Plants that fill 25 kg bags with dusty mineral goods need a palletizing robot arm with a bag gripper, because lifting bags by hand all shift is slow and injures people. The arm takes each bag from a roller table, lays it flat on a pallet at any angle in the pattern, and comes complete with its stand. The control cabinet is supplied separately.

The bags are woven and leak air. If power or air fails, neither arm nor bag may fall. Fitters must be able to free a trapped person by hand. Other grippers may be fitted later.

The maker is a machine builder with welding, sheet-metal, machining and assembly shops. It buys castings, forgings, mouldings, profiles, electronics, drives and standard parts.

| Target or limit | Value |
|---|---|
| Volume | 300 a year |
| Payload, gripper included | 110 kg at 2.4 m |
| Bag | 25 kg, 370 × 560 × 90 mm |
| Roller table | 80 mm pitch, 30 mm gaps, open at the roller ends and 100 mm down |
| Bag centres, from the slewing axis | 1,250 to 2,150 mm |
| Surfaces to lay bags on, above floor | 600 to 1,800 mm |
| Slewing | at least ±145°, at 145°/s |
| Turning the bag | 400°/s |
| Rate on the palletizing test cycle | 2,200 cycles/h with 60 kg |
| Supply | 400 V three-phase, 3.67 kW mean; air at 6 bar |
| Mass with stand and gripper | at most 2,000 kg |
| Stand on the floor | within a 1,600 mm circle |
| Arm and its connections | IP67 |
| Gripper interface | ISO 9409-1-125-6-M10 |

# The design

**What the bag and the stop button ask**

A bag stays level, so four driven motions are enough: slew, two for reach and height, and one to turn the bag. The gripper is budgeted at 60 kg, which with the bag makes 85 of the 110 kg.

The hardest load is an emergency stop. A shoulder drive that peaks at 10.8 kN m pushes with 10.8 / 0.945 = 11.4 kN at the elbow. About 245 kg hangs there (payload 110, wrist 45, upper arm 65, links 25), so the bag sees at most 47 m/s², with the rotor's share left out. A stop of axis 3 stays below that, as its rotor takes half the torque: 5 / 2 × 0.046² × 192.75² = 197 kg m², beside some 180 for arm and load, so 10.8 kN m gives about 29 m/s² at the wrist.

**Keeping weight off the far end**

1. *Both arm drives sit at the shoulder.* A drive on the elbow (reducer 57 kg, motor 25 kg) would add 82 × 9.81 × 0.945 = 760 N m to the shoulder. Instead a 400 mm crank and a drive rod turn the upper arm by its tail.

2. *Links of 945 and 1,025 mm.* The controller keeps the angle between them from 25° to 155°. At 155° shoulder and wrist are 1,923 mm apart. With 260 mm shoulder offset and 220 mm wrist offset, reach is 2,403 mm.

3. *Two levelling links and a bell crank hold the wrist upright.* A fifth motor could do it, but would ride at the arm's end and need its own brake. The upper link is aluminium, as the arm carries it; the lower one is iron.

4. *No counterweight.* Level, the lower arm asks 245 × 9.81 × 0.945 = 2.3 kN m, plus 0.5 for itself and the rod. Balancing 2.8 kN m at 0.4 m takes 710 kg, which breaks the mass limit. The motors hold it.

**Four drives, need against supply**

5. Output torque is motor torque times ratio, less a fifth.

| Axis | Need | Rated / peak | Reducer rating |
|---|---|---|---|
| 1 slew | 1,200 kg m² to 145°/s in 0.46 s at peak | 2,270 / 6,610 N m | 3,136 N m |
| 2 lower arm | 2.8 kN m held | 4,000 / 10,790 N m | 4,900 N m |
| 3 upper arm | 1.9 kN m held | 4,000 / 10,790 N m | 4,900 N m |
| 4 bag | 10 kg m² to 400°/s in 0.09 s at peak | 270 / 820 N m | 412 N m |

Twelve M16 screws grip each arm reducer with 15 kN m. Every motor has a spring-applied brake.

6. *The slewing motor stands beside the axis.* On the axis it would block the cables, which would then sweep round outside. A 98:27 spur pair drives a hollow reducer, and the harness rises through an 82 mm bush. It twists over 0.7 m: 165 / 0.7 = 235° a metre. The shop has no gear grinder, so the teeth are hobbed last in tempered 42CrMo4, at an estimated 590 MPa on the flanks against 750.

7. *The drive rod's load rises as the arms fold or stretch:* 10.8 / (0.4 × sin 25°) = 64 kN. This sizes rod, pins, crank and the upper arm's tail.

8. *Ends of travel.* Polyurethane buffers catch axes 2 and 3: full speed and fall bring 0.85 + 0.41 kJ against about 1.3, so a crash test must show whether they need to be larger. A soft steel pin stops axis 1. It bends in a crash of ½ × 1,200 × 2.53² = 3.8 kJ and is then renewed, which spares the castings.

**How high to stand**

9. On the floor, the arm could lay a bag at 2,150 mm radius on a surface no higher than 826 mm. The stand must therefore add at least 974 mm. Above 1,365 mm it would lose the 600 mm surface. I take 1,200 mm.

10. Both arm drives at peak, plus the weights, tilt the stand with about 55 kN m. A rolled shell of 890 × 10 mm carries that at 9 MPa and tilts by 55 × 1.14 / 562,000 = 0.11 mrad, 0.3 mm at 2.4 m; the foot's share is still to be added. The foot is 1,400 mm across with eight anchors on 1,260 mm: 4 × 55 / (8 × 1.26) = 22 kN each. Seven gussets brace it; the eighth place is left for the floor cables.

**Holding a bag that leaks**

11. *Tines under the bag.* In a stop the bag weighs 25 × 57 = 1.4 kN. Suction leaks through the weave and ends with the air. Squeezing at a friction of 0.3 takes 2.4 kN a side, which crushes a loose bag. Two claws with eight 10 mm tines each, at 80 mm pitch, pass between the rollers.

12. *Claw force.* A 63 mm cylinder gives 1,870 N at 65 mm: 122 N m. Half the bag, sagging to 150 mm from the claw's shaft, opens it with 0.71 × 150 = 106 N m in a stop. The pad's push and weight add some 17 N m, which uses up the margin. Thicker cylinders would strike the plate that carries the pad, so a booster on the stand must raise the gripper's air from 6 to 8 bar, for 2,493 N × 65 mm = 162 N m. Its size, the valves and hoses at that pressure and the strength of the claw arms have to be checked. A check valve on each cylinder traps the air if supply fails. It also keeps a caught hand in, so it needs a vent worked by hand. Side plates and a pressed-down pad steady the bag.

13. The opening tines dip 65 mm below the bag, so each bag drops that far. Where a laid bag lies alongside, they must clear its top too, and the drop is 65 + 90 = 155 mm. Whether bags land flat and whole has to be tested.

**Cables, water and rescue**

14. Power, signal, tool and air lines plug into a seam-welded box behind the base, with gaskets squeezed by a third. Mean power says little about the leads; the 50 A peaks of the large motors do, so the plug has 70 A contacts.

15. A brake is freed by hand with its own button and an enabling button, in series from a permanent 24 V rail. With the cabinet dead the buttons would do nothing, so a portable, fused 24 V battery of 5 Ah comes with the robot and is kept on its charger by the cabinet. The fitter switches the cabinet off, pulls the power plug and puts the battery's plug in its place, which feeds that rail alone. All four brakes together draw 4 A, so it lasts 5 / 4 = 1.25 hours. No counterweight holds the arm, so with the brake of axis 2 freed it sinks with up to 2.8 / 0.945 = 3.0 kN at the elbow. A crane or fork truck must therefore hold it in a sling before the brake of axis 2 or 3 is freed. The resolver board keeps its turn counts on a battery.

16. Gripper cable and hose lie in three and a half loose turns on the adapter and head plate, with no tray.

**Making 300 a year**

- Base, frame, motor flanges, arms, crank, rod, lower link, bell crank and wrist: ductile iron, sand cast. The volume repays patterns but not dies, and cores give closed, light sections. Paired bearing seats are finished in one holding.
- Stand: laser- and flame-cut S235, welded, then its top milled flat.
- Pivot pins and journals: turned and ground 42CrMo4.
- Gripper: cut aluminium plate and T-slot profile, so it adapts to other bags; stainless tines and side plates, and a painted aluminium pad.
- Bought: motors, reducers, bearings, seals, cylinders, valves, buffers.

**Assembly and service**

1. Weld, face and anchor the stand; press in its two locating pins.
2. Join frame, waist reducer and base on the bench; bolt down with eight M24.
3. Lower in arm and crank together, then push in the shoulder reducers from outside and fit their motors.
4. Set the upper arm in its fork, then drive rod, wrist and levelling links.
5. Pull in the harness, close the box, fill the oil.
6. Build the gripper on the bench. It comes off with six M10 screws.

For service, axis 1 drains through a valve in the base's front wall. A setting pin finds zero on axes 1 to 3.

**Check against the brief**

| Target | Verdict |
|---|---|
| 110 kg at 2.4 m | Reach and holding met: 2,403 mm; 2.8 of 4.0 kN m rated. Strength and life of castings, pins and bearings at 64 kN aren't shown and must be worked out |
| Bag centres and surfaces | Met: 435 to 2,026 mm high over the whole band, or up to 1,936 mm alongside a laid bag |
| Slewing | Range met: ±165°; the motor's maker must confirm 3,120 rpm |
| Turning the bag | Range met: ±300° covers 165° + 90°; 400°/s isn't shown until the maker confirms 3,800 rpm |
| 2,200 cycles/h | **Missed.** It needs about 30 N m rms from a 22 N m slewing motor; √(22/30) leaves about 1,880. A motor rated above 30 N m must take its place, held to the present peak to spare the gears; its heavier rotor, the reducer's life and the mean power have to be worked out |
| Bag and roller table | To be tested: 376 mm between side plates leaves the bag only 3 mm a side, though they can be set further out; 10 mm tines fit the 30 mm gaps, and their 65 mm dip the 100 mm below |
| Supply | Bought parts suit 400 V and 6 bar; 3.67 kW mean is to be tested: slewing alone takes up to 2 × 3.8 × 2,200 / 3,600 = 4.6 kW, so the cabinet must recover braking energy |
| Mass | Met by estimate: 925 + 680 + 60 = 1,665 kg; castings may make the arm a ninth heavier |
| Floor circle | Met: 1,400 mm |
| IP67 | To be tested. The gripper's junction box is bought to IP67, as the IP65 kind would miss the target; the motors must be ordered to it too |
| Interface | Met: six M10 on 125 mm |
| Hold on power or air loss | **Missed** in a hard stop: the claw has 122 N m against 106 from the bag and some 17 from the pad; the 162 N m at 8 bar is to be tested. Arm not shown: axis 2's brake must hold 2,800 / 192.75 = 14.5 N m, and its rating is still to be had |
| Freeing a person by hand | To be tested, on the cabinet's 24 V and on the portable battery, which lasts 1.25 hours; the arm must hang in a sling before axis 2 or 3 is freed. That isn't by hand, so it stays open: the buyer must say whether a crane or truck is always near, or a hand hoist must be added. The claws still lack their hand vents |
| 300 a year | To be tested; the centre wheel alone takes some 730 lathe hours |

Weak spots still open: the outer turn of the gripper's coil overhangs its plate slightly at the end of travel, so the plate must grow. The centre wheel takes over two hours to turn. Large sheets have their edges brushed by hand.

I have yet to put the air booster, the claws' hand vents, the larger head plate and the stronger slewing motor into the model that follows. I won't release it without all four.

design.py (build123d, millimetres) builds the pieces and their assembly, and ends with product, the parts list, where each made piece names the folder of its shop programs. Part 1 of 6:

FILE: design.py
"""Four-axis palletizing robot, 110 kg at 2.4 m, with a claw gripper for bags, on a round pedestal.

Each link is drawn with x forward, y to the robot's left and z up, about its own pivot.
"""
import math
from collections import defaultdict, namedtuple
from functools import cache
from types import SimpleNamespace as Sizes

from build123d import *


FORE, AFT, LEFT, RIGHT, UP, DOWN = (1, 0, 0), (-1, 0, 0), (0, 1, 0), (0, -1, 0), (0, 0, 1), (0, 0, -1)
BOTH = (1, -1)

# A set of like holes: points are their mouths, way points out of the metal, pitch is that of a fine thread.
# kind: drill, blind and dot (end in the drill's point), tap and tap through, ream and ream through, pocket (flat floor), seat (a fit, with a lead-in), sunk (through, for a countersunk screw), tooling,
# rim (the chamfer round a faced boss)
# The castings have tooling holes, to be screwed down on the mill
Holes = namedtuple("Holes", "kind d depth way points pitch", defaults=[None])


def ring(d, angles, z=0, centre=(0, 0)):
    """Points on a circle about an upright axis."""
    return [(centre[0] + d / 2 * math.cos(math.radians(a)), centre[1] + d / 2 * math.sin(math.radians(a)), z) for a in angles]


def side_ring(d, angles, y, centre=(0, 0)):
    """Points on a circle about a level axis that runs along y."""
    return [(x, y, z) for x, z, _ in ring(d, angles, 0, centre)]


def spaced(count, first=None):
    """Even angles round a circle, half a step off the x axis unless the first is given."""
    return [(180 / count if first is None else first) + 360 * k / count for k in range(count)]


def under(points, way, depth):
    """Points so far into the metal."""
    return [tuple(v - w * depth for v, w in zip(p, way)) for p in points]


def zero_mark(d, angle, z, centre=(0, 0)):
    """A drilled dot on a rim; it faces its fellow when the axis stands at zero."""
    return Holes("dot", 3, 1.5, ring(2, [angle])[0], ring(d, [angle], z, centre))


# ---------------------------------------------------------------- axes
SHOULDER_X, SHOULDER_Z = 260, 742.5
SHOULDER = (SHOULDER_X, SHOULDER_Z)
LOWER_ARM, UPPER_ARM, CRANK = 945, 1025, 400
TOOL_X, TOOL_Z = 220, -251.5
REAR_PIVOT, FRONT_PIVOT = (-260, 140), (230, 190)  # levelling links, from shoulder, elbow and wrist
ANCHOR = (SHOULDER_X + REAR_PIVOT[0], SHOULDER_Z + REAR_PIVOT[1])
AXIS_1, AXIS_2, AXIS_3, AXIS_4 = 50, 36.5, -2, 49
RANGE_1, RANGE_2, RANGE_3, RANGE_4 = (-165, 165), (-40, 85), (-20, 120), (-300, 300)

# ---------------------------------------------------------------- shop practice and standard parts
DRAFT, POCKET_DRAFT, LEAD_IN, SPOT_FACE = 1.5, 8, 1, 2
EDGE_BREAK = 0.3  # brushed by hand onto the cut edges of sheets that are too large for the tumbler
SLIP, PRESS = 0.04, 0.05  # off and on a shaft's diameter
SHAFT_FIT, HOUSING_FIT = 0.02, 0.03  # a bearing's interference on its shaft (m5) and in its housing (N7)
FLOAT = 1  # room behind a floating outer ring; the chain of sizes round it closes by 0.5 at most
DRILL_POINT, DOT_POINT, TAP_RUN_OUT = 140, 118, 3  # degrees, degrees, pitches
PITCH = {3: 0.5, 4: 0.7, 5: 0.8, 6: 1, 8: 1.25, 10: 1.5, 12: 1.75, 16: 2, 20: 2.5, 24: 3}
CAP_HEAD = {3: (5.5, 2.5), 4: (7, 3), 5: (8.5, 4), 6: (10, 5), 8: (13, 6), 10: (16, 8), 12: (18, 10), 16: (24, 14)}  # ISO 4762: head, key
BUTTON_HEAD = {6: (10.5, 3.3, 4), 8: (14, 4.4, 5), 10: (17.5, 5.5, 6)}  # ISO 7380: head, height, key
SUNK_HEAD = {6: (13.44, 4), 12: (26.88, 8)}  # ISO 10642: head, key
HEX_HEAD = {24: (36, 15)}  # ISO 4017: flats, height
NUTS = {"ISO10511 M4": (4, 7, 3.2, 5), "ISO4032 M6": (6, 10, 5.2), "ISO7040 M20": (20, 30, 18, 24)}  # thread, flats, height, height with the insert
WASHERS = {20: (21, 37, 3), 24: (25, 44, 4)}  # ISO 7089
CLINCH = Sizes(d=6, hole=8.7, shank=0.9, body=11, high=10, deep=8)  # nut and standoff are blind, so no water follows their threads
STANDOFF = Sizes(d=3, hole=4.2, high=10, deep=7.5)
# Locating pins after DIN 6321: a pressed foot, and a head that slips into its hole. A diamond head bears on two lands only, so it clocks a part without fixing its distance.
BASE_PIN, ARM_PIN = Sizes(d=20, long=25, nose=6, land=5, waist=16, foot=(12, 18)), Sizes(d=16, long=13, nose=4, land=4, waist=12, foot=(8, 12))
FLANGE_PIN = Sizes(d=10, long=10, nose=3, land=2.5, waist=8, foot=(6, 9))  # from the wrist reducer down to the gripper
RING_NUT = Sizes(d=65, pitch=2, outer=85, high=14, slot=(7, 3))  # KMK 13
PLUG = Sizes(d=16, pitch=1.5, long=12, head=22, high=4, key=8, spot=24, grams=28)  # DIN 908, with its seal
SMALL_PLUG = Sizes(d=10, pitch=1, long=8, head=14, high=4, key=5, spot=16, grams=8)
BUFFER = Sizes(d=30, high=25, stud=8, long=12, grams=25)  # on the lower arm: they meet crank and tail 2 to 4 degrees past the limit between axes 2 and 3
# On the frame, for the lugs of axes 2 and 3. Squeezed to half, with 90 kN, one takes about 1.3 kJ: axis 2 at full speed (850 J) and its fall over that stroke
STOP_BUFFER = Sizes(d=60, high=60, stud=12, long=14, grams=270)


def oil_ports(way, points, wall):
    """Ports for screw plugs: a spot face for the seal, and a fine thread through the wall under it."""
    return Sizes(spot=Holes("pocket", PLUG.spot, SPOT_FACE, way, points), thread=Holes("tap through", PLUG.d, wall - SPOT_FACE, way, under(points, way, SPOT_FACE), PLUG.pitch))


def rim_chamfer(d, way, point):
    """Breaks a round outside edge that a hand meets."""
    return Holes("rim", d, LEAD_IN, way, [point])


# ---------------------------------------------------------------- pedestal
PEDESTAL_HIGH = 1200  # its foot
SHELL_D, SHELL_T, SHELL_GAP = 890, 10, 0.5
TOP_D, TOP_BORE, TOP_T = 1040, 520, 37  # plate of 40, faced flat within 0.2 after welding
TOP_RIMS = Sizes(upper=rim_chamfer(TOP_D, UP, (0, 0, TOP_T)), lower=rim_chamfer(TOP_D, DOWN, (0, 0, 0)))
FOOT_D, FOOT_BORE, FOOT_T = 1400, 800, 20
SHELL_HIGH = PEDESTAL_HIGH - TOP_T - FOOT_T
ANCHOR_HOLE, ANCHOR_HOLES = 26, ring(1260, spaced(8, 0))
GUSSET_T, GUSSET_ANGLES = 12, spaced(8, 247.5)[:-1]  # the eighth place is free for the floor cables
TOP_GUSSET = [(0, 0, 0), (0, -235, 0), (22, -235, 3), (60, 0, 0)]
FOOT_GUSSET = [(0, 0, 0), (240, 0, 0), (240, 30, 3), (68, 450, 3), (0, 450, 0)]

# ---------------------------------------------------------------- reducers: z runs from the output face toward the motor
WAIST_GEAR = Sizes(ratio=35.61, hollow=112, output=394, face_ring=200, foot=38, pilot=370, flange=440, flange_z=(73, 105), case_z=(41, 135), top=138, race=300, bore=344,
                   circle=416, bolts=16, bolt=12, crank_r=112, crank=34, wheel_z=(141, 156), sun=140, sleeve=170, end=185, post_circle=230, post=36, through=0)
ARM_GEAR = Sizes(ratio=192.75, hollow=50, output=253, face_ring=240, foot=0, pilot=284, flange=332, flange_z=(80, 105), case_z=(6, 112), top=102, race=236, bore=268,
                 circle=308, bolts=16, bolt=12, crank_r=75, crank=36, wheel_z=(104, 118), sun=36, sleeve=44, end=167, post_circle=190, post=28, through=16)
WRIST_GEAR = Sizes(ratio=57, hollow=26, output=134, face_ring=60, foot=0, pilot=160, flange=190, flange_z=(28, 46), case_z=(3, 56), top=56, race=126, bore=148,
                   circle=175, bolts=12, bolt=8, crank_r=38, crank=20, wheel_z=(58, 66), sun=24, sleeve=30, end=89, post_circle=96, post=18, through=0)
POST_ANGLES, POST_SPREAD, SUN_NOSE = (60, 180, 300), 10, 2
INPUT_BEARING = (110, 140, 16)  # 61822, in the waist reducer's carrier
# Twelve M16 of class 12.9 through the posts of an arm reducer grip 15 kN m on an oily face; the drive's peak is 10.8 kN m.
OUTPUT_CIRCLES, OUTPUT_SPREAD = (206, 154), 15
OUTPUT_SCREWS = [p[:2] for p in ring(OUTPUT_CIRCLES[0], [a + k * OUTPUT_SPREAD for a in POST_ANGLES for k in (-1, 0, 1)]) + ring(OUTPUT_CIRCLES[1], POST_ANGLES)]
OUTPUT_PIN_ANGLE = 25  # the pilot centres the link, and one diamond pin clocks it
OUTPUT_PIN = ring(OUTPUT_CIRCLES[0], [OUTPUT_PIN_ANGLE])
CLEARANCE = {3: 3.4, 4: 4.5, 6: 6.6, 8: 9, 10: 11, 12: 13.5, 16: 17.5, 20: 22, 24: 26}
O_RING, O_RING_GROOVE = 3, (4, 2.4)  # cord; width, depth

# ---------------------------------------------------------------- servo motors: z runs from the flange to the cover
ARM_MOTOR = Sizes(size=180, corners=208, long=290, flange=18, spigot=130, nose=7, circle=200, bolt=12, shaft=28, shaft_long=50, key=(8, 7, 32), end_screw=(8, 40),
                  stator=160, rotor=92, bearing=(35, 72, 17), brake=(128, 40), resolver=(52, 18), cover=32, outlet=("side", -90))
WAIST_MOTOR = Sizes(**{**vars(ARM_MOTOR), "long": 222})
WRIST_MOTOR = Sizes(size=120, corners=146, long=163, flange=12, spigot=95, nose=6, circle=130, bolt=8, shaft=19, shaft_long=28, key=(6, 6, 16), end_screw=(6, 20),
                    stator=102, rotor=58, bearing=(20, 42, 12), brake=(87, 26), resolver=(37, 12), cover=18, outlet=("box", 90))
TERMINAL_BOX = (42, 72, 50)
MOTOR_PLUG = Sizes(plate=(68, 30, 4), insert=(52, 20, 7), key=6, latch=(3, 14, 11), gland=24, long=16, apart=28)  # both leads of a motor end in it

# ---------------------------------------------------------------- pivots: a pair of tapered roller bearings (ISO 355) between two lip seals
LINK_PIVOT = Sizes(name="32007", d=35, outer=62, wide=18, cup=14, collar=47, seal=6, half=27, grams=(75, 150))  # the lower link carries up to 35 kN in an emergency stop
ROD_PIVOT = Sizes(name="32008", d=40, outer=68, wide=19, cup=14.5, collar=50, seal=6, half=28, grams=(90, 180))
ELBOW_PIVOT = Sizes(name="30210", d=50, outer=90, wide=21.75, cup=17, collar=70, seal=10, half=70, grams=(178, 362))
BELL_PIVOT = Sizes(name="33210", d=50, outer=90, wide=32, cup=24.5, collar=62, seal=7, half=42, grams=(300, 580))  # the links tilt it with up to 83 kN a row, against a static rating of 160 kN
WRIST_PIVOT = Sizes(**{**vars(BELL_PIVOT), "half": 50})  # the upper link pulls from one side: 92 kN on the near row in an emergency stop
SEAL_GAP, CONE_SET_BACK = 1, 0.5  # an inner ring's small face lies so far inside its cup
SHIM = Sizes(bores={35: 25, 40: 28, 50: 40}, thick=0.5)  # DIN 988; the elbow and the levelling pivots are clamped solid on one, whose thickness is chosen to set the bearings' play
CAP_SPIGOT = 5  # it carries the shim, and centres a cap and its seal's land in the end of the pin


def cone_back(pivot):
    """From the middle of an eye to the back of each inner ring."""
    return pivot.half - pivot.seal - SEAL_GAP


def cone_nose(pivot):
    """The diameter of an inner ring's small face."""
    return (pivot.d + pivot.outer) / 2 - 5


def eye_seats(pivot, *centres, y=0):
    return [Holes("seat", pivot.outer - HOUSING_FIT, pivot.wide + pivot.seal + SEAL_GAP, (0, s, 0), [(x, y + s * pivot.half, z) for x, z in centres]) for s in BOTH]


LINK_GAP, STUD_SCREW = 2, 12
STUD_FOOT, STUD_DEPTH, STUD_HOST = 56, 25, 48  # a link pin's pressed foot, which takes its overhung load, and the iron that it stands in
LINK_CAP = Sizes(d=84, thick=6, gap=1)
ROD_FORK = Sizes(gap=30, left=52, right=52, head=62, thick=4, pivot=ROD_PIVOT, spigot=10, puller=True)
WRIST_FORK = Sizes(gap=53, left=82, right=98, head=78, thick=4, pivot=WRIST_PIVOT, spigot=38, puller=False)  # the shaft's tip runs on in its cap, well into the ear that the link loads
PIN_SCREW, PIN_THREAD, PIN_RECESS, PIN_TIP_GAP = 12, 26, (20, 12), 0.5
# In a fork the inner rings slide onto the pin, so no press force meets the rollers; the cap clamps them on a spacer that is ground to set their play
CONE_SPACER = Sizes(play=1, rim=10, step=1)  # its bore over the pin; its rim under the cups' size; how far its faces stand proud


def stud_seats(way, point, thick=STUD_HOST):
    """Where a link's pin stands: its seat, and the thread for the screw that runs through it."""
    return [Holes("seat", STUD_FOOT, STUD_DEPTH, way, [point]), Holes("tap through", STUD_SCREW, thick - STUD_DEPTH, way, under([point], way, STUD_DEPTH))]


# ---------------------------------------------------------------- base
BASE_RIM, BASE_FOOT, BASE_TOP, BASE_SEAT, BASE_CEILING = 15, 50, 188, 195, 171
BASE_X, BASE_Y, BASE_DRUM, BASE_WALL, DRUM_DRAFT = 378, 360, 704, 14, 3
RIM_NOTCH = (9, 10)  # at both sides, to line the base up by; wide, high
BASE_NOTCH = [(203, 450, 0), (203, 256, 50), (256, 203, 50), (450, 203, 0), (450, 450, 0)]  # the room over each foot
BASE_PAW = [(172, 172, 10), (BASE_X, 172, 10), (BASE_X, BASE_Y, 45), (172, BASE_Y, 10)]
BASE_PAD = [(205, 205, 20), (350, 205, 20), (350, 345, 40), (205, 345, 20)]
BASE_RIB = Sizes(low=(146, 215), high=(150, 215), root=250, top=322)  # across at the rim and at the top; from the axis
NECK_HALF, BOX_FLANGE_HALF, NECK_WINDOW = 201, 218, (290, 105, 92)  # behind, for the connector box; wide, high, middle
STOP_R, STOP_LUG, STOP_LUG_TOP = 280, [(-332, -42, 10), (-228, -30, 10), (-228, 30, 10), (-332, 42, 10)], 260
FOOT_CIRCLE, FOOT_ANGLES, GUIDE_ANGLES = 800, [a + s * 7.5 for a in spaced(4) for s in BOTH], (45, 225)
PILOT_DEPTH, WAIST_PLAY = 4, 0.4
TUBE_D, TUBE_BORE, TUBE_COLLAR, TUBE_TOP = 100, 88, (106, 8), 433
TUBE_BUSH = Sizes(bore=82, play=0.3, long=24, mouth=6)  # glued into each end of the tube, with a round mouth, so that no cable meets steel
CARRIER_CIRCLE, CARRIER_BOSS = 320, 160
BOX_SCREW_Y, BOX_SCREW_Z = 188, (54, 154)
SYNC_ANGLE, SYNC_R, SYNC_T = 136, 228, 3
SYNC_PATH, SYNC_WIDE, SYNC_TAB, SYNC_HOLES = [(70, 1.5), (0, 1.5), (0, 66)], 150, (-62, -22), [(42, -45), (42, 45)]
POINTER = Sizes(path=[(-312, 1.5), (-253.5, 1.5), (-253.5, 39)], wide=44, notch=(3, 6), holes=[(-276, 0), (-300, 0)])  # on the stop lug: it finds the zero of axis 1 by eye, within a turn of the motor
ZERO_PIN, ZERO_1 = 8, (-244, 0)  # at the exact zero a setting pin goes through the frame into the base's stop lug (axis 1), or through a cheek into a hub's lug (axes 2 and 3)
SUMP = Sizes(x=72, d=40, deep=6)  # the lowest point of axis 1's oil; a hose leads from it to a valve in the front wall
OUTLET_Z, OUTLET_WAY = 50, tuple(Vector(FORE).rotate(Axis.Y, -DRUM_DRAFT))
OUTLET = (BASE_DRUM / 2 - (OUTLET_Z - BASE_RIM) * math.tan(math.radians(DRUM_DRAFT)), 0, OUTLET_Z)
DRAIN_HOSE = Sizes(d=14, bore=8, flats=22, hexagon=6, tail=30)
BASE_HOLES = Sizes(
    spots=Holes("pocket", 48, SPOT_FACE, UP, ring(FOOT_CIRCLE, FOOT_ANGLES, BASE_FOOT)),
    feet=Holes("drill", 30, BASE_FOOT - SPOT_FACE, DOWN, ring(FOOT_CIRCLE, FOOT_ANGLES, 0)),
    guides=Holes("ream through", BASE_PIN.d, BASE_FOOT, UP, ring(FOOT_CIRCLE, spaced(4), BASE_FOOT)),
    sides=[Holes("tap", 8, 14, (0, s, 0), [(t * 314, s * BASE_Y, 33) for t in BOTH]) for s in BOTH],
    tooling=Holes("tooling", 8.5, BASE_FOOT - BASE_RIM, UP, [(s * 365, t * 285, BASE_FOOT) for s in BOTH for t in BOTH]),
    pilot=Holes("seat", WAIST_GEAR.output + WAIST_PLAY, PILOT_DEPTH, UP, [(0, 0, BASE_SEAT + PILOT_DEPTH)]),
    tube=Holes("seat", TUBE_D, BASE_SEAT - CARRIER_BOSS, UP, [(0, 0, BASE_SEAT)]),
    carrier=Holes("drill", CLEARANCE[16], BASE_SEAT - CARRIER_BOSS, DOWN, ring(CARRIER_CIRCLE, spaced(12), CARRIER_BOSS)),
    box=Holes("tap", 8, 16, AFT, [(-BASE_X, s * BOX_SCREW_Y, z) for s in BOTH for z in BOX_SCREW_Z]),
    earth=Holes("tap", 6, 12, DOWN, [(-115, 0, CARRIER_BOSS)]),  # on a milled face that is left bare
    sump=Holes("pocket", SUMP.d, SUMP.deep, UP, [(SUMP.x, 0, BASE_SEAT)]),
    drain=[Holes("tap through", PLUG.d, BASE_SEAT - SUMP.deep - CARRIER_BOSS, DOWN, [(SUMP.x, 0, CARRIER_BOSS)], PLUG.pitch),
           Holes("tap through", PLUG.d, BASE_WALL + 1, OUTLET_WAY, [OUTLET], PLUG.pitch)],
    pointer=Holes("tap", 6, 12, UP, [(*c, STOP_LUG_TOP) for c in POINTER.holes]),
    zero=Holes("ream", ZERO_PIN, 16, UP, [(*ZERO_1, STOP_LUG_TOP)]),
    sync=Holes("tap", 6, 12, UP, [tuple((Rot(0, 0, SYNC_ANGLE) * Pos(SYNC_R + x, y, BASE_TOP)).position) for x, y in SYNC_HOLES]))
TOP_HOLES = Sizes(bolts=Holes("tap through", 24, TOP_T, UP, ring(FOOT_CIRCLE, FOOT_ANGLES, TOP_T)),
                  guides=Holes("ream through", BASE_PIN.foot[0], TOP_T, UP, ring(FOOT_CIRCLE, GUIDE_ANGLES, TOP_T)),
                  spare=Holes("tap", 12, 20, UP, ring(870, [a + s * 12 for a in spaced(4, 0) for s in BOTH], TOP_T)))

# ---------------------------------------------------------------- connector box, IP67: a seam-welded tub, shut by a lid and a panel on gaskets
# Sockets, bulkheads, buttons and glands are sold with their seals, which are drawn as part of them
BOX_T = 2
GASKET = Sizes(thick=3, gap=2, ring=(6.4, 11))  # closed-cell EPDM, squeezed by a third, down to a distance ring at each screw
BONDED_SEAL = (8.7, 14, 1)  # under the four screws that hold the tub to the base
BOX_BACK, BOX_HALF, BOX_KNEE, LID_FRONT, LID_BACK, GLAND_HALF = -570, 275, -440, -344, -618, 170
BOX_END, BOX_LOW, RIM_Z = BOX_BACK + GASKET.gap + BOX_T, BASE_RIM + BOX_T, BASE_SEAT - GASKET.gap - BOX_T  # inside the tub
BOX_HIGH, BOX_MIDDLE = RIM_Z - BOX_LOW, (RIM_Z + BOX_LOW) / 2
BOX_PATH = [(-BASE_X - 1, GLAND_HALF), (-BASE_X - 1, 215), (BOX_KNEE, BOX_HALF), (BOX_END, BOX_HALF)]  # middle of the sheet
RIM_WINDOW, PANEL_WINDOW = [(-404, 205, 10), (-450, 250, 10), (-540, 250, 10)], (500, 140)  # half of it; wide, high
PANEL_SCREWS = [(s * y, BOX_MIDDLE + t * z) for y, z in ((65, 79), (196, 79), (262, 50)) for s in BOTH for t in BOTH]
LID_SCREWS = [(-553, 0)] + [(x, s * y) for x, y in ((-553, 131), (-553, 262), (-450, 262), (-392, 200), (-392, 67)) for s in BOTH]
POWER_HAN = Sizes(at=(-150, BOX_MIDDLE), cut=(35, 108), holes=(32, 130), flange=(44, 142, 4), body=(43, 120, 28), hood=45, gland=(44, 22), cable=28)  # Han 24 B, for the motors
TOOL_HAN = Sizes(at=(195, BOX_MIDDLE), cut=(35, 82), holes=(32, 103), flange=(44, 116, 4), body=(43, 93, 28), hood=45, gland=(32, 22), cable=16)  # Han 16 B, for the gripper
HAN_SCREWS = [(han.at[0] + s * han.holes[0] / 2, han.at[1] + t * han.holes[1] / 2) for han in (POWER_HAN, TOOL_HAN) for s in BOTH for t in BOTH]
BULKHEAD = Sizes(d=20, pitch=1.5, hole=20.4, inside=14, collar=26, long=55, nut=(24, 3))
BULKHEAD_AT = {"signal": (110, 60), "bus": (50, 60), "air": (-70, 60)}
GLAND = Sizes(d=25, pitch=1.5, hole=25.2, thread=8, flats=30, high=27, bore=17, nut=(32, 6), grams=(13, 2))  # M25
EARTH_GLAND = Sizes(d=12, pitch=1.5, hole=12.2, thread=8, flats=15, high=23, bore=6.5, nut=(17, 5), grams=(4, 0.8), at=(-10, 112))  # M12
# The tub's front wall lies over the neck's window; its glands take the twist and the pull of the harness off the plugs
GLAND_AT = {"power": [(y, z) for z in (72, 112) for y in (-120, -80)], "resolver": [(y, z) for y in (80, 120) for z in (72, 112)], "air": [(-40, 72)], "tool": [(40, 112)]}
GLANDS = [c for some in GLAND_AT.values() for c in some]
EARTH_LUG, TOOTHED_WASHER = Sizes(thick=1, barrel=12, long=14), (6.4, 11, 0.7)  # DIN 6798 A
EARTH_STUD = Sizes(d=6, long=12, panel=(-90, 160), lid=(-500, -60), floor=[(-425, y) for y in (-90, -60, -30, 0)])  # flush; in the tub, one for each wire
LID_PATH, LID_LIP_HALF = [(LID_BACK + 20, 1), (LID_BACK - 4, 1), (LID_BACK - 4, -18)], 255
BOARD_T = 1.6
BUTTON = Sizes(d=16, pitch=1, hole=16.2, thread=15, deep=26, head=(20, 3), boot=(12, 5), nut=(19, 3), at=[(y, 160) for y in (72, 46, 20, -6, -46)])  # axes 1 to 4, enabling
BRAKE_BOARD = Sizes(size=(120, 56), holes=[(x, s * 20) for x in (-54, 0, 54) for s in BOTH], at=(20, 112), buttons=[(x, 10) for x in (44, 22, 0, -22, -44)],
                    plugs={"supply": (-27, -20), "brakes": (27, -20)}, plug_high=11)
MEASURING_BOARD = Sizes(size=(140, 80), holes=[(s * 64, t * 34) for s in BOTH for t in BOTH], at=(-480, 130),
                        resolvers=[(x, -28) for x in (-42, -14, 14, 42)], plugs={"signal": (-20, 2), "battery": (-50, 2)}, plug_high=7)
BATTERY = Sizes(size=(70, 66, 36), ears=(40, 102, 2), holes=[(0, s * 44) for s in BOTH], at=(-480, -190))  # two D cells in a case

# ---------------------------------------------------------------- frame
FRAME_SEAT = BASE_SEAT + WAIST_GEAR.flange_z[1]
RING_D, RING_TOP, DRUM_D, DECK_TOP, FLOOR_Z = 470, 345, 446, 418, (400, 435)
CHEEK_IN, CHEEK_OUT, CHEEK_SEAT, CHEEK_BOSS, ANCHOR_Y = 140, 190, 205, 372, 196
CHEEK_ROOT, CHEEK_DRAFT = CHEEK_OUT - 12, 5  # of the boss for a reducer
CHEEK_FACE = CHEEK_BOSS - 2 * (CHEEK_SEAT - CHEEK_ROOT) * math.tan(math.radians(CHEEK_DRAFT))
OUTPUT_Y = CHEEK_SEAT - ARM_GEAR.flange_z[0]
CHEEK_TOP = 934  # level on both cheeks, to stand on the mill's table
CHEEK_FRONT = [(330, CHEEK_TOP, 150), (484, 892, 42), (442, 650, 400)]
RIGHT_CHEEK = [(28, FLOOR_Z[0] + 2, 12), (44, 640, 380), (-66, 850, 70), (-54, CHEEK_TOP, 52), *CHEEK_FRONT, (356, FLOOR_Z[0] + 2, 30)]
LEFT_CHEEK = [(72, FLOOR_Z[0] + 2, 12), (64, CHEEK_TOP, 185), *CHEEK_FRONT, (386, FLOOR_Z[0] + 2, 25)]
BULGE, BULGE_Y = [(76, FLOOR_Z[0] + 5, 25), (380, FLOOR_Z[0] + 5, 28), (412, 566, 22), (76, 566, 22)], 278
BULGE_ROOM = [(92, 438, 15), (366, 438, 15), (390, 550, 15), (92, 550, 15)]
RIGHT_WINDOW, LEFT_WINDOW = ((243, 483), 170, 70), ((258, 462), 128, 42)  # middle, long, wide
RATING_PAD = Sizes(wide=150, deep=40, z=(304, 408))  # the frame also lies on it on the mill
LIFTING_EYE, CHEEK_EQUIPMENT = ((432, 852), 36), [(326, 530), (350, 530)]
FLOOR = [(84, -170, 10), (344, -170, 10), (380, 170, 10), (84, 170, 10)]
NOSE, NOSE_HALF, NOSE_Z, NOSE_BOSS = [(190, 348, 7), (352, 348, 10), (380, 420, 20), (366, 468, 10), (240, 468, 10), (190, 410, 7)], 47, (345, 400), 78
NOSE_POCKET = Sizes(long=160, wide=54, x=276, floor=440)
NOSE_RECESS, NOSE_RECESS_DEEP = ((288, 382), 112, 20), 6  # middle, long, wide
COLLAR_D, COLLAR_TOP, TUBE_SEAL = 190, 432, (120, 12)
LANES = {"tool": (10, -23), "air": (12, -9), "power": (9, 9), "resolver": (9, 23)}  # the cables in the arms: diameter, y
POWER_LEAD = 15  # to motors 1 to 3
# Over the tube the frame holds the harness on the axis, so that it twists and does not sweep. It is free from there to the glands, 0.7 m: 235 degrees a metre, in cables made for 360
WAIST_CLAMP = Sizes(d=100, low=10, high=26, circle=58, screws=(164, (30, 210)), foot=20)
WAIST_LANES = {"power": (162, 270, 90, 18), "resolver": (198, 234, 126, 54), "tool": (306,), "air": (342,)}  # degrees round the axis, motor by motor
MARK_PAD = Sizes(wide=30, x=-255, z=(302, 328))
# Under each hub, with a buffer either way that is met 3 degrees past the range; the faces of the two lie splay to each side of lean, and the cheek is relieved where they bulge
STOP_BLOCK = Sizes(r=203, margin=33, lean=11, splay=29, inner=76, y=107, overrun=3, relief=(70, 10))
HUB_LUG, LUG_PIN = [(135, 0, 6), (234, 0, 4), (231, 32, 6), (112, 86, 6)], (194, 24)  # outward along the face that meets the buffer, and behind it


def stop_angle(s):
    """From straight down to the face of the front (1) or rear (-1) buffer."""
    return STOP_BLOCK.lean + s * STOP_BLOCK.splay


def on_stop_block(r, s, behind=STOP_BUFFER.high):
    """A point of the front (1) or rear (-1) face of a stop block, or so far behind its buffer's face."""
    return tuple(Vector(*SHOULDER) + Vector(-s * behind, -r).rotate(Axis.Z, stop_angle(s)))[:2]


def on_lug(point, limits, s):
    """A point of the lug that meets the front (1) or rear (-1) buffer, on the hub of an axis with these limits."""
    end = max(limits) if s > 0 else min(limits)
    return tuple(Vector(point[0], s * point[1]).rotate(Axis.Z, end + stop_angle(s) + s * STOP_BLOCK.overrun - 90))[:2]


ZERO_2, ZERO_3 = on_lug(LUG_PIN, RANGE_2, 1), on_lug(LUG_PIN, RANGE_3, -1)
# The teeth run at 13 m/s, and must be of ISO grade 6. At the motor's peak their flanks carry 590 MPa, and the steel as tempered endures 750.
# So they are finish-hobbed last, with no quench to warp them, and not hardened and ground, as the shop has no gear grinder
GEAR_MODULE, WHEEL_TEETH, PINION_TEETH, BACKLASH, PRESSURE_ANGLE = 3, 98, 27, 0.15, 20
PROFILE_SHIFT = 0.4  # out on the pinion, in on the wheel
MOTOR_1_ANGLE = 120
MOTOR_1 = ring(GEAR_MODULE * (WHEEL_TEETH + PINION_TEETH), [MOTOR_1_ANGLE])[0][:2]
MOTOR_1_PAD, MOTOR_1_Z = (192, 43, 322), 435  # across, corners, underside; face
CLIP_PAD = Sizes(place=Pos(*MOTOR_1) * Rot(0, 0, MOTOR_1_ANGLE - 90) * Pos(104, 38), deep=20, wide=34, z=(372, 428), holes=(386, 414))  # on the side of that pad, for a cable clip
GEAR_ROOM = Sizes(d=340, wide=400, top=399, pinion=124, floor=344)
DRAIN_Z, DRAIN_BOSS = 331, (46, 240)  # empties the gear room before motor 1 comes off; oil is filled until, seen through the filler, it covers the centre wheel
WHEEL = Sizes(wide=24, web=10, dish=262, bore=104, pilot=(112, 5), circle=148, shoulder=128)  # dished, to spare motor 1 its inertia
WHEEL_Z = BASE_SEAT + WAIST_GEAR.end + WHEEL.web - WHEEL.wide
WHEEL_BEARING = (120, 150, 16)  # 61824, in the frame: with the one in the reducer it straddles the mesh
PINION = Sizes(wide=26, hub=46, long=61)
END_WASHER = Sizes(d=36, thick=4)
STOP_PIN = Sizes(shank=54, deep=80, step=(52, 64), d=44, long=125)
LEFT_RIM, LEFT_RIM_GAP = rim_chamfer(CHEEK_FACE, LEFT, (SHOULDER_X, CHEEK_SEAT, SHOULDER_Z)), 40  # the bulge shields it for so many degrees either way
FRAME_HOLES = Sizes(
    pilot=Holes("seat", WAIST_GEAR.pilot, 32, DOWN, [(0, 0, FRAME_SEAT)]),
    case=Holes("tap", 12, 22, DOWN, ring(WAIST_GEAR.circle, spaced(WAIST_GEAR.bolts), FRAME_SEAT)),
    bearing=Holes("seat", WHEEL_BEARING[1], WHEEL_BEARING[2] + FLOAT, DOWN, [(0, 0, GEAR_ROOM.top)]),
    relief=Holes("pocket", WHEEL_BEARING[1] - 10, 1, DOWN, [(0, 0, GEAR_ROOM.top + WHEEL_BEARING[2] + FLOAT)]),
    seal=Holes("seat", *TUBE_SEAL, UP, [(0, 0, COLLAR_TOP)]),
    tube=Holes("pocket", TUBE_D + 8, 4, UP, [(0, 0, COLLAR_TOP - TUBE_SEAL[1])]),
    clamp=Holes("tap", 6, 12, UP, ring(*WAIST_CLAMP.screws, COLLAR_TOP)),
    spigot=Holes("seat", WAIST_MOTOR.spigot, 9, UP, [(*MOTOR_1, MOTOR_1_Z)]),
    motor=Holes("tap", 12, 22, UP, ring(WAIST_MOTOR.circle, spaced(4, MOTOR_1_ANGLE + 45), MOTOR_1_Z, MOTOR_1)),
    clip=Holes("tap", 6, 10, ring(2, [MOTOR_1_ANGLE - 90])[0], [tuple((CLIP_PAD.place * Pos(0, 0, z)).position) for z in CLIP_PAD.holes]),
    stop=Holes("seat", STOP_PIN.shank, STOP_PIN.deep, DOWN, [(STOP_R, 0, NOSE_Z[0])]),
    stop_screw=Holes("drill", CLEARANCE[12], NOSE_POCKET.floor - NOSE_Z[0] - STOP_PIN.deep, UP, [(STOP_R, 0, NOSE_POCKET.floor)]),
    filler=oil_ports(UP, [(-110, -90, DECK_TOP)], DECK_TOP - GEAR_ROOM.top),
    drain=oil_ports(LEFT, [(0, DRAIN_BOSS[1], DRAIN_Z)], DRAIN_BOSS[1] - GEAR_ROOM.d / 2 + 1),
    buffers=[Holes("tap", STOP_BUFFER.stud, STOP_BUFFER.long + 3, tuple(Vector(s, 0, 0).rotate(Axis.Y, -stop_angle(s))), [(x, t * STOP_BLOCK.y, z) for t in BOTH])
             for s in BOTH for x, z in [on_stop_block(STOP_BLOCK.r, s)]],
    zero=[Holes("ream through", ZERO_PIN, CHEEK_OUT - CHEEK_IN, (0, s, 0), [(SHOULDER_X + x, s * CHEEK_OUT, SHOULDER_Z + z)]) for s, (x, z) in zip(BOTH, (ZERO_3, ZERO_2))],
    mark=zero_mark(-2 * MARK_PAD.x, 180, MARK_PAD.z[0] + 5),
    waist_zero=Holes("ream through", ZERO_PIN, MARK_PAD.z[1] - MARK_PAD.z[0], DOWN, [(*ZERO_1, MARK_PAD.z[0])]),
    equipment=Holes("tap through", 8, 15, LEFT, [(x, BULGE_Y, z) for x, z in CHEEK_EQUIPMENT]),
    left=Holes("seat", ARM_GEAR.pilot, CHEEK_SEAT - CHEEK_IN, LEFT, [(SHOULDER_X, CHEEK_SEAT, SHOULDER_Z)]),
    right=Holes("seat", ARM_GEAR.pilot, CHEEK_SEAT - CHEEK_IN, RIGHT, [(SHOULDER_X, -CHEEK_SEAT, SHOULDER_Z)]),
    left_ring=Holes("tap", 12, 26, LEFT, side_ring(ARM_GEAR.circle, spaced(ARM_GEAR.bolts), CHEEK_SEAT, SHOULDER)),
    right_ring=Holes("tap", 12, 26, RIGHT, side_ring(ARM_GEAR.circle, spaced(ARM_GEAR.bolts), -CHEEK_SEAT, SHOULDER)),
    anchor=stud_seats(RIGHT, (ANCHOR[0], -ANCHOR_Y, ANCHOR[1]), ANCHOR_Y - CHEEK_IN),
    ring_rim=rim_chamfer(RING_D, DOWN, (0, 0, FRAME_SEAT)),
    right_rim=rim_chamfer(CHEEK_FACE, RIGHT, (SHOULDER_X, -CHEEK_SEAT, SHOULDER_Z)),
    tooling=[Holes("tooling", 8.5, CHEEK_OUT - CHEEK_IN, (0, s, 0), [(x, s * CHEEK_OUT, z) for x, z in ((112, 586), (392, 586), (96, 608), (402, 608))]) for s in BOTH]
    + [Holes("tooling", 8.5, FLOOR_Z[1] - FLOOR_Z[0], UP, [(x, s * y, FLOOR_Z[1]) for x, y in ((210, 122), (335, 62)) for s in BOTH])])

# ---------------------------------------------------------------- motor flange of axes 2 and 3
FLANGE_RING, FLANGE_BOSS, FLANGE_FACE, FLANGE_ROOM = (338, 32), (262, 66), 70, (272, 18)  # diameter, height
FLANGE_RECESS = 12
FLANGE_HOLES = Sizes(
    pilot=Holes("seat", ARM_GEAR.pilot, 8, DOWN, [(0, 0, 0)]),
    spigot=Holes("seat", ARM_MOTOR.spigot, 9, UP, [(0, 0, FLANGE_FACE)]),
    rim=rim_chamfer(FLANGE_RING[0], DOWN, (0, 0, 0)),
    recesses=Holes("pocket", 20, FLANGE_RECESS, UP, ring(ARM_GEAR.circle, spaced(ARM_GEAR.bolts), FLANGE_RING[1])),
    bolts=Holes("drill", CLEARANCE[12], FLANGE_RING[1] - FLANGE_RECESS, UP, ring(ARM_GEAR.circle, spaced(ARM_GEAR.bolts), FLANGE_RING[1] - FLANGE_RECESS)),
    motor=Holes("tap", 12, 22, UP, ring(ARM_MOTOR.circle, spaced(4), FLANGE_FACE)),
    plugs=oil_ports(UP, ring(220, (80, 260), FLANGE_BOSS[1]), FLANGE_BOSS[1] - FLANGE_ROOM[1]))  # filler, drain

# ---------------------------------------------------------------- lower arm: rows of z, back, front ridge, height of the ridge, right side, left side
LOWER_SKIN = [(60, -72, 136, 34, -108, 108), (190, -50, 142, 38, -108, 108), (320, -37, 139, 37, -109, 109), (450, -35, 133, 33, -111, 111),
              (580, -39, 125, 27, -114, 114), (710, -50, 108, 18, -118, 118), (830, -62, 86, 9, -121, 121), (LOWER_ARM, -67, 67, 4, -122, 122)]
LOWER_ROOM = [(140, -44, 124, 20, -58, 32), (250, -31, 128, 30, -88, 66), (360, -24, 125, 32, -98, 96), (470, -24, 120, 29, -100, 100),
              (580, -28, 113, 24, -101, 101), (690, -36, 99, 15, -86, 86), (800, -45, 78, 7, -58, 58)]
HUB_D, HUB_GAP, LEFT_DISC_Y, HUB_Y = 310, (-72, 42), 76, OUTPUT_Y + PILOT_DEPTH
HUB_ARCH, CRANK_ROOM = [(-235, -200, 40), (235, -200, 40), (235, 178, 40), (-235, 178, 40)], 480
EAR_D, EAR_GAP, EAR_Y, EAR_BOSS, EAR_FACE = 150, 73, 126, 122, 132
EAR_ARCH = [(-130, 792, 30), (10, 792, 60), (180, 672, 30), (180, 1060, 30), (-130, 1060, 30)]
LOWER_WINDOW = [(2, 434, 28), (76, 434, 28), (70, 662, 28), (-4, 662, 28)]
LOWER_LUGS = [(-63, 322, 392, 64), (-56, 462, 522, 50), (-56, 722, 768, 48)]  # back face, from z, to z, half width
CRANK_BEARING = (150, 190, 20)  # 61830 C3; its outer ring floats, as each link is piloted by its own reducer
CLAMP = Sizes(back=-18, z=506, size=(66, 84, 20), screw=32, middle=18, slant=0.8)
LOWER_HOLES = Sizes(
    pilot=Holes("seat", ARM_GEAR.output, PILOT_DEPTH, RIGHT, [(0, -HUB_Y, 0)]),
    output=Holes("tap", 16, 32, RIGHT, [(x, -OUTPUT_Y, z) for x, z in OUTPUT_SCREWS]),
    dowel=Holes("ream", ARM_PIN.foot[0], ARM_PIN.foot[1] + 1, RIGHT, [(x, -OUTPUT_Y, z) for x, z, _ in OUTPUT_PIN]),
    zero=Holes("ream", ZERO_PIN, 16, RIGHT, [(ZERO_2[0], -HUB_Y, ZERO_2[1])]),
    bearing=Holes("seat", CRANK_BEARING[1] + SLIP, CRANK_BEARING[2] + FLOAT, LEFT, [(0, LEFT_DISC_Y, 0)]),
    journals=[Holes("seat", ELBOW_PIVOT.collar, EAR_FACE - EAR_GAP, (0, s, 0), [(0, s * EAR_FACE, LOWER_ARM)]) for s in BOTH],
    buffers=Holes("tap", BUFFER.stud, 14, AFT, [(LOWER_LUGS[0][0], s * 41, 368) for s in BOTH]),
    tail_buffers=Holes("tap through", BUFFER.stud, 24, AFT, [(LOWER_LUGS[2][0], s * 24, 745) for s in BOTH]),
    clamp=Holes("drill", CLEARANCE[6], CLAMP.back - LOWER_LUGS[1][0], AFT, [(LOWER_LUGS[1][0], s * CLAMP.screw, CLAMP.z) for s in BOTH]),
    tooling=[[Holes("tooling", 8.5, half + 1, (0, s, 0), [(x + 9, s * half, z + up) for up in (14, 30)]) for x, z, _, half in LOWER_LUGS[:2]] for s in BOTH])

# ---------------------------------------------------------------- crank
CRANK_IN, FORK_EYE = 80, 116
CRANK_SIDE = [(-CRANK, 0, 0), (-385, 52, 0), (-270, 8, 200), (-100, 2, 0), (-30, -146, 0), (-250, -106, 500), (-412, -53, 0)]
CRANK_PLAN = [(200, CRANK_IN, 0), (200, HUB_Y, 0), (-175, HUB_Y, 40), (-322, ROD_FORK.left - 2, 40), (-500, ROD_FORK.left - 2, 0), (-500, 2 - ROD_FORK.right, 0),
              (-292, 2 - ROD_FORK.right, 40), (-250, 30, 60), (-178, CRANK_IN, 20)]
CRANK_SLOT = [(-520, -120, 10), (-345, -120, 10), (-334, -20, 30), (-215, 22, 10), (-215, 120, 10), (-520, 120, 10)]
CRANK_HOLES = Sizes(
    pilot=Holes("seat", ARM_GEAR.output, PILOT_DEPTH, LEFT, [(0, HUB_Y, 0)]),
    output=Holes("tap", 16, 32, LEFT, [(x, OUTPUT_Y, -z) for x, z in OUTPUT_SCREWS]),
    dowel=Holes("ream", ARM_PIN.foot[0], ARM_PIN.foot[1] + 1, LEFT, [(x, OUTPUT_Y, -z) for x, z, _ in OUTPUT_PIN]),
    zero=Holes("ream", ZERO_PIN, 16, LEFT, [(ZERO_3[0], HUB_Y, ZERO_3[1])]),
    pin=[Holes("seat", ROD_PIVOT.collar, ROD_FORK.left - ROD_FORK.gap, (0, s, 0), [(-CRANK, s * ROD_FORK.left, 0)]) for s in BOTH],
    tooling=Holes("tooling", 8.5, HUB_Y - CRANK_IN, LEFT, side_ring(278, (75, -75, 200), HUB_Y)))

# ---------------------------------------------------------------- upper arm
UPPER_SIDE = [(UPPER_ARM + 12, -49, 20), (UPPER_ARM + 12, 47, 20), (190, 198, 1800), (-122, 190, 150), (-262, 60, 16), (190, 50, 900)]
UPPER_ROOM = [(958, -29, 12), (958, 51, 12), (190, 188, 1790), (-118, 180, 140), (-226, 78, 10), (40, 78, 100), (190, 60, 500)]
UPPER_HALF, UPPER_WALL = (65, 47), 9  # at the elbow and at the wrist
UPPER_WEB = [(420, 36, 9), (210, 30, 400), (62, -10, 20), (-90, -2, 60), (-CRANK - 5, -2, 9), (-CRANK - 5, 55, 9), (-310, 62, 100), (-200, 84, 20), (420, 60, 9)]
WEB_HALF, ELBOW_HUB, NOSE_D = 46, 134, 116
TAIL_PAD = [(-306, 50, 6), (-205, 50, 6), (-205, 95, 6), (-306, 95, 6)]
TAIL_SLOT = [(-520, -110, 10), (-250, -110, 10), (-275, -8, 20), (-330, 28, 30), (-350, 110, 10), (-520, 110, 10)]
UPPER_WINDOWS = [((94, 106), 195, 44, -1), ((632, 63), 128, 44, -8), ((884, 24), 120, 40, -7)]  # middle, long, wide, slope
TAIL_POCKETS = [((-176, 32), 100, 26), ((-276, 34), 58, 26)]
UPPER_CABLE_WAYS = [((135, 25), 110, 130), ((928, -42), 96, 60)]  # middle, long, high
CABLE_WAY_HALF, LINER_WALL = 28, 2
LINERS = [[(70, -14, 0), (200, 18, 0), (200, 64, 0), (70, 74, 0)], [(870, -42, 0), (990, -54, 0), (990, -28, 0), (870, -15, 0)]]  # side views of what is lined
ARM_CLAMP = Sizes(size=(58, 22, 80), middle=47.5, play=2)  # in the upper arm, on the left wall: the rear one grips, and the front one lets the wrist's slack slide
UPPER_BOSSES = [(794, 56), (792, 17), (313, 110), (310, 71)]
ARM_CLAMP_AT, ARM_CLAMP_SCREW = [(243, 101), (727, 51)], (1, 20)
UPPER_SCREWS = [(x + s * ARM_CLAMP_SCREW[0], z + s * ARM_CLAMP_SCREW[1]) for x, z in ARM_CLAMP_AT for s in BOTH]
UPPER_TAPER = (UPPER_HALF[0] - UPPER_HALF[1]) / UPPER_ARM
UPPER_HOLES = Sizes(
    elbow=eye_seats(ELBOW_PIVOT, (0, 0)),
    wrist=eye_seats(WRIST_PIVOT, (UPPER_ARM, 0)),
    pin=CRANK_HOLES.pin,
    equipment=Holes("tap through", 8, 20, LEFT, [(x, 58 if x > UPPER_ARM / 2 else 66, z) for x, z in UPPER_BOSSES]),
    bracket=Holes("tap through", 8, 14, LEFT, [(-41, 68, 98), (-93, 68, 98)]),
    clip=Holes("tap through", 6, UPPER_WALL + 2, LEFT, [(43, UPPER_HALF[0], 149)]),
    screws=Holes("drill", CLEARANCE[10], UPPER_WALL + 1, tuple(Vector(UPPER_TAPER, 1).normalized()), [(x, UPPER_HALF[0] - UPPER_TAPER * x, z) for x, z in UPPER_SCREWS]),
    tooling=[Holes("tooling", 8, 24, (0, s, 0), [(x, s * 63, z) for x, z in UPPER_SCREWS]) for s in BOTH])

# ---------------------------------------------------------------- drive rod, levelling links and bell crank: x runs from eye to eye
DRIVE_ROD = Sizes(line=[(0, 0), (LOWER_ARM, 0)], wide=58, half=23, eye=106, flute=(26, 12), pivot=ROD_PIVOT, tooling=(90, 8.5))
LOWER_LINK = Sizes(line=[(0, 0), (195, 60), (LOWER_ARM - 175, 60), (LOWER_ARM, 0)], wide=52, half=19, eye=94, flute=(24, 8), pivot=LINK_PIVOT, tooling=(85, 6.6))
UPPER_LINK = Sizes(line=[(0, 0), (UPPER_ARM, 0)], wide=44, half=19, eye=94, flute=(18, 8), pivot=LINK_PIVOT, tooling=(85, 6.6))  # tooling holes: from each eye, diameter
LINK_BEND = 300
BELL_Y, BELL_HALF, BELL_FACE, BELL_HUB, BELL_EYE = -176, 17, 20, 128, 92
BELL_OFFSET = -14  # of the hub's middle: it grows outward, clear of the elbow's ring nut
LOWER_LINK_Y = BELL_Y - BELL_FACE - LINK_GAP - LINK_PIVOT.half
UPPER_LINK_Y = BELL_Y + BELL_FACE + LINK_GAP + LINK_PIVOT.half
BELL_SIDE = [(0, -24, 0), (244, 178, 0), (228, 208, 0), (-262, 158, 0), (-270, 124, 0)]
BELL_WINDOW = [(-84, 66, 14), (0, 80, 70), (56, 70, 14), (166, 164, 12), (-196, 127, 12)]
BELL_HOLES = Sizes(
    hub=eye_seats(BELL_PIVOT, (0, 0), y=BELL_OFFSET),
    rear=stud_seats(RIGHT, (REAR_PIVOT[0], -BELL_FACE, REAR_PIVOT[1])),
    front=stud_seats(LEFT, (FRONT_PIVOT[0], BELL_FACE, FRONT_PIVOT[1])),
    tooling=Holes("tooling", 8.5, 2 * BELL_HALF, LEFT, [(-140, BELL_HALF, 152), (110, BELL_HALF, 177)]))
# The journals' noses meet on a shim, so the tie rod's force passes the rollers by; the ring nuts only centre the stack in the fork.
JOURNAL = Sizes(nose=(48, 36), spigot=(27.5, 6), relief=(61, 126, 131), end=147, root=0.7)  # diameter, length; diameter, from, to
ELBOW_CAP = Sizes(d=112, thick=6, gap=1)
TIE_ROD = (20, 442)

# ---------------------------------------------------------------- wrist
WRIST_SEAT, WRIST_PLATE_Z, MOTOR_4_Z, WRIST_PLATE_D, WRIST_RING_D = -157, (-131, -113), -108, 216, 198

WRIST_OUTPUT = WRIST_SEAT - WRIST_GEAR.flange_z[1]
WRIST_EAR = 110
MARK_4 = -45  # where the zero marks of axis 4 lie
WRIST_APRON = [(96, -76, 12), (TOOL_X, -76, 0), (TOOL_X, 76, 0), (96, 76, 12)]
WRIST_ARM = [(-24, -42, 0), (106, -129, 20), (166, -129, 7), (166, -110, 7), (140, -98, 30), (36, 36, 0)]
WRIST_ARM_POCKET = [(26, -58, 5), (108, -112, 5), (124, -104, 5), (62, -28, 5)]
LEVER_IN, LEVER_OUT, LEVER_WEB, LEVER_FACE, LEVER_EYE = 64, 92, 24, -(UPPER_LINK_Y + LINK_PIVOT.half + LINK_GAP), 90
LEVER = [(-24, -42, 0), (106, -127, 20), (272, -127, 8), (254, -60, 100), (268, 190, 0), (192, 204, 0), (134, 14, 55), (20, 46, 0)]
LEVER_POCKET = [(70, -22, 12), (62, -68, 12), (116, -100, 20), (232, -100, 14), (240, 136, 14), (198, 136, 14), (150, -14, 60)]
LEVER_BOSSES, SYNC_PLATE, SYNC_PLATE_HOLES = [(192, 128), (192, 84)], [(214, 62, 4), (286, 62, 4), (286, 164, 4), (214, 164, 4)], [(226, z) for z in (72, 96, 120)]
WRIST_ROOM, WRIST_PLUG_Z = (138, -133), -140  # filler and vent; the oil drains through the tool flange
LEVER_BOSS = Sizes(long=76, wide=36, y=4 - LEVER_IN, holes=20)  # behind the link pin, whose screw it takes
WRIST_HOLES = Sizes(
    pilot=Holes("seat", WRIST_GEAR.pilot, 11, DOWN, [(TOOL_X, 0, WRIST_SEAT)]),
    case=Holes("tap", 8, 15, DOWN, ring(WRIST_GEAR.circle, spaced(WRIST_GEAR.bolts), WRIST_SEAT, (TOOL_X, 0))),
    spigot=Holes("seat", WRIST_MOTOR.spigot, MOTOR_4_Z - WRIST_ROOM[1], UP, [(TOOL_X, 0, MOTOR_4_Z)]),
    motor=Holes("tap", 8, 15, UP, ring(WRIST_MOTOR.circle, spaced(4), MOTOR_4_Z, (TOOL_X, 0))),
    plugs=[Holes("tap through", 8, 27, (0, s, 0), [(TOOL_X, s * WRIST_RING_D / 2, WRIST_PLUG_Z)]) for s in BOTH],
    pin=[Holes("seat", WRIST_PIVOT.collar, y - WRIST_FORK.gap, (0, s, 0), [(0, s * y, 0)]) for s, y in ((1, WRIST_FORK.left), (-1, WRIST_FORK.right))],
    link=stud_seats(RIGHT, (FRONT_PIVOT[0], -LEVER_FACE, FRONT_PIVOT[1]), LEVER_FACE + LEVER_BOSS.y),
    mark=zero_mark(WRIST_RING_D, MARK_4 + 180, WRIST_SEAT + 5, (TOOL_X, 0)),
    sync=Holes("tap through", 6, LEVER_WEB, LEFT, [(x, -LEVER_IN, z) for x, z in SYNC_PLATE_HOLES]),
    equipment=Holes("tap", 8, 10, LEFT, [(x, 3 - LEVER_IN, z) for x, z in LEVER_BOSSES]),
    clips=Holes("tap", 6, 6, LEFT, [(FRONT_PIVOT[0] + s * LEVER_BOSS.holes, LEVER_BOSS.y, FRONT_PIVOT[1]) for s in BOTH]),
    tooling=[Holes("tooling", 8.5, LEVER_OUT - LEVER_IN, LEFT, [(x, -LEVER_IN, z) for x, z in ((208, 40), (135, -50), (218, -70))]),
             Holes("tooling", 6.6, WRIST_PLATE_Z[1] - WRIST_PLATE_Z[0], UP, [(108, s * 42, WRIST_PLATE_Z[1]) for s in BOTH])])

# tool flange, from its face up: ISO 9409-1-125-6-M10
TOOL_D, TOOL_HIGH, TOOL_CIRCLE, TOOL_PILOT, TOOL_BOLT_CIRCLE = 160, WRIST_OUTPUT - TOOL_Z, 125, (80, 8), 102
TOOL_LIP, TOOL_PIN = 2, 0  # the pin lies midway between two threads
CARRIER_TURN, CARRIER_PIN = 45, 180  # the reducer's screws lie between the standard's holes; a diamond pin clocks the flange to them
TOOL_BOLTS = ring(TOOL_BOLT_CIRCLE, [CARRIER_TURN + a for a in spaced(6)])
TOOL_DRAIN = Sizes(z=34, d=8, sunk=4)
TOOL_HOLES = Sizes(
    bolts=Holes("drill", CLEARANCE[10], TOOL_HIGH, DOWN, TOOL_BOLTS),
    recesses=Holes("pocket", 17.5, 23.5, DOWN, TOOL_BOLTS),
    tool=Holes("tap", 10, 18, DOWN, ring(TOOL_CIRCLE, spaced(6), 0)),
    dowel=Holes("ream", FLANGE_PIN.d, FLANGE_PIN.long + 1, DOWN, ring(TOOL_CIRCLE, [TOOL_PIN], 0)),
    clock=Holes("ream", FLANGE_PIN.foot[0], FLANGE_PIN.foot[1] + 1, UP, ring(TOOL_BOLT_CIRCLE, [CARRIER_TURN + CARRIER_PIN], TOOL_HIGH)),
    well=Holes("blind", TOOL_DRAIN.d + 4, TOOL_HIGH - TOOL_DRAIN.z + TOOL_DRAIN.d / 2 + 1, UP, [(0, 0, TOOL_HIGH)]),
    spot=Holes("pocket", SMALL_PLUG.spot, TOOL_DRAIN.sunk, RIGHT, [(0, -TOOL_D / 2, TOOL_DRAIN.z)]),
    plug=Holes("tap", SMALL_PLUG.d, SMALL_PLUG.long + 2, RIGHT, [(0, TOOL_DRAIN.sunk - TOOL_D / 2, TOOL_DRAIN.z)], SMALL_PLUG.pitch),
    passage=Holes("drill", TOOL_DRAIN.d, TOOL_D / 2 - TOOL_DRAIN.sunk, RIGHT, [(0, TOOL_DRAIN.sunk - TOOL_D / 2, TOOL_DRAIN.z)]),
    mark=zero_mark(TOOL_D, MARK_4, TOOL_HIGH - 4))

# ---------------------------------------------------------------- gripper: z from the tool flange, x along its frame, y along the bag
PLATE_T, DECK_T, ARM_T = 12, 4, 15
ADAPTER = Sizes(neck=160, neck_high=12, d=230, high=30, spigot=6, bore=50, circle=196)
HEAD_ANGLES, HEAD_PINS = [a + k * 36 for a in (0, 180) for k in (-1, 0, 1)], (90, 250)  # the gripper comes off here: a driver reaches these screws between pad and tines
ADAPTER_HOLES = Sizes(
    recesses=Holes("pocket", 17.5, 14, DOWN, ring(TOOL_CIRCLE, spaced(6), -ADAPTER.high)),
    bolts=Holes("drill", CLEARANCE[10], ADAPTER.high - 14, DOWN, ring(TOOL_CIRCLE, spaced(6), 14 - ADAPTER.high)),
    dowel=Holes("ream through", FLANGE_PIN.foot[0], ADAPTER.high, DOWN, ring(TOOL_CIRCLE, [TOOL_PIN], -ADAPTER.high)),
    pins=Holes("ream through", FLANGE_PIN.foot[0], ADAPTER.high - ADAPTER.neck_high, DOWN, ring(ADAPTER.circle, HEAD_PINS, -ADAPTER.high)),
    plate=Holes("tap through", 10, ADAPTER.high - ADAPTER.neck_high, DOWN, ring(ADAPTER.circle, HEAD_ANGLES, -ADAPTER.high)))
HEAD_PLATE, HEAD_EDGE = (410, 340), 3  # cable and hose slide on it, so its screws are sunk and its edge is round
RAIL = Sizes(wide=30, high=40, wall=3)
SLOT = Sizes(cell=30, mouth=8.2, lip=2.2, wide=16.5, straight=4.9, deep=9, core=6.8)  # profile 30, slot 8
SLOT_NUT = Sizes(long=18, neck=7.8, wide=15, high=5.5)
BEAM_LONG, BEAM_Y = 1030, 150
BEAM_TOP = -ADAPTER.high - PLATE_T - RAIL.high
BEAM_LOW = BEAM_TOP - 2 * SLOT.cell
BEAM_OUT = BEAM_Y + SLOT.cell / 2
HANG_Z = BEAM_LOW - PLATE_T
RAIL_SCREWS, CROSS_RAIL_SCREWS = (-170, 0, 170), (-90, 90)
CROSS_RAIL_WIDE = 20
CROSS_RAIL_X = (HEAD_PLATE[0] - CROSS_RAIL_WIDE) / 2
CLAW_X, CLAW_Z, CLAW_Y = 205, -262, 150
CROSS_PLATE, CROSS_SCREW = (76, 2 * BEAM_OUT), 22
BLOCK = Sizes(y=116, thick=20, wide=66)
CLAW_BEARING = (20, 42, 12)  # 6004
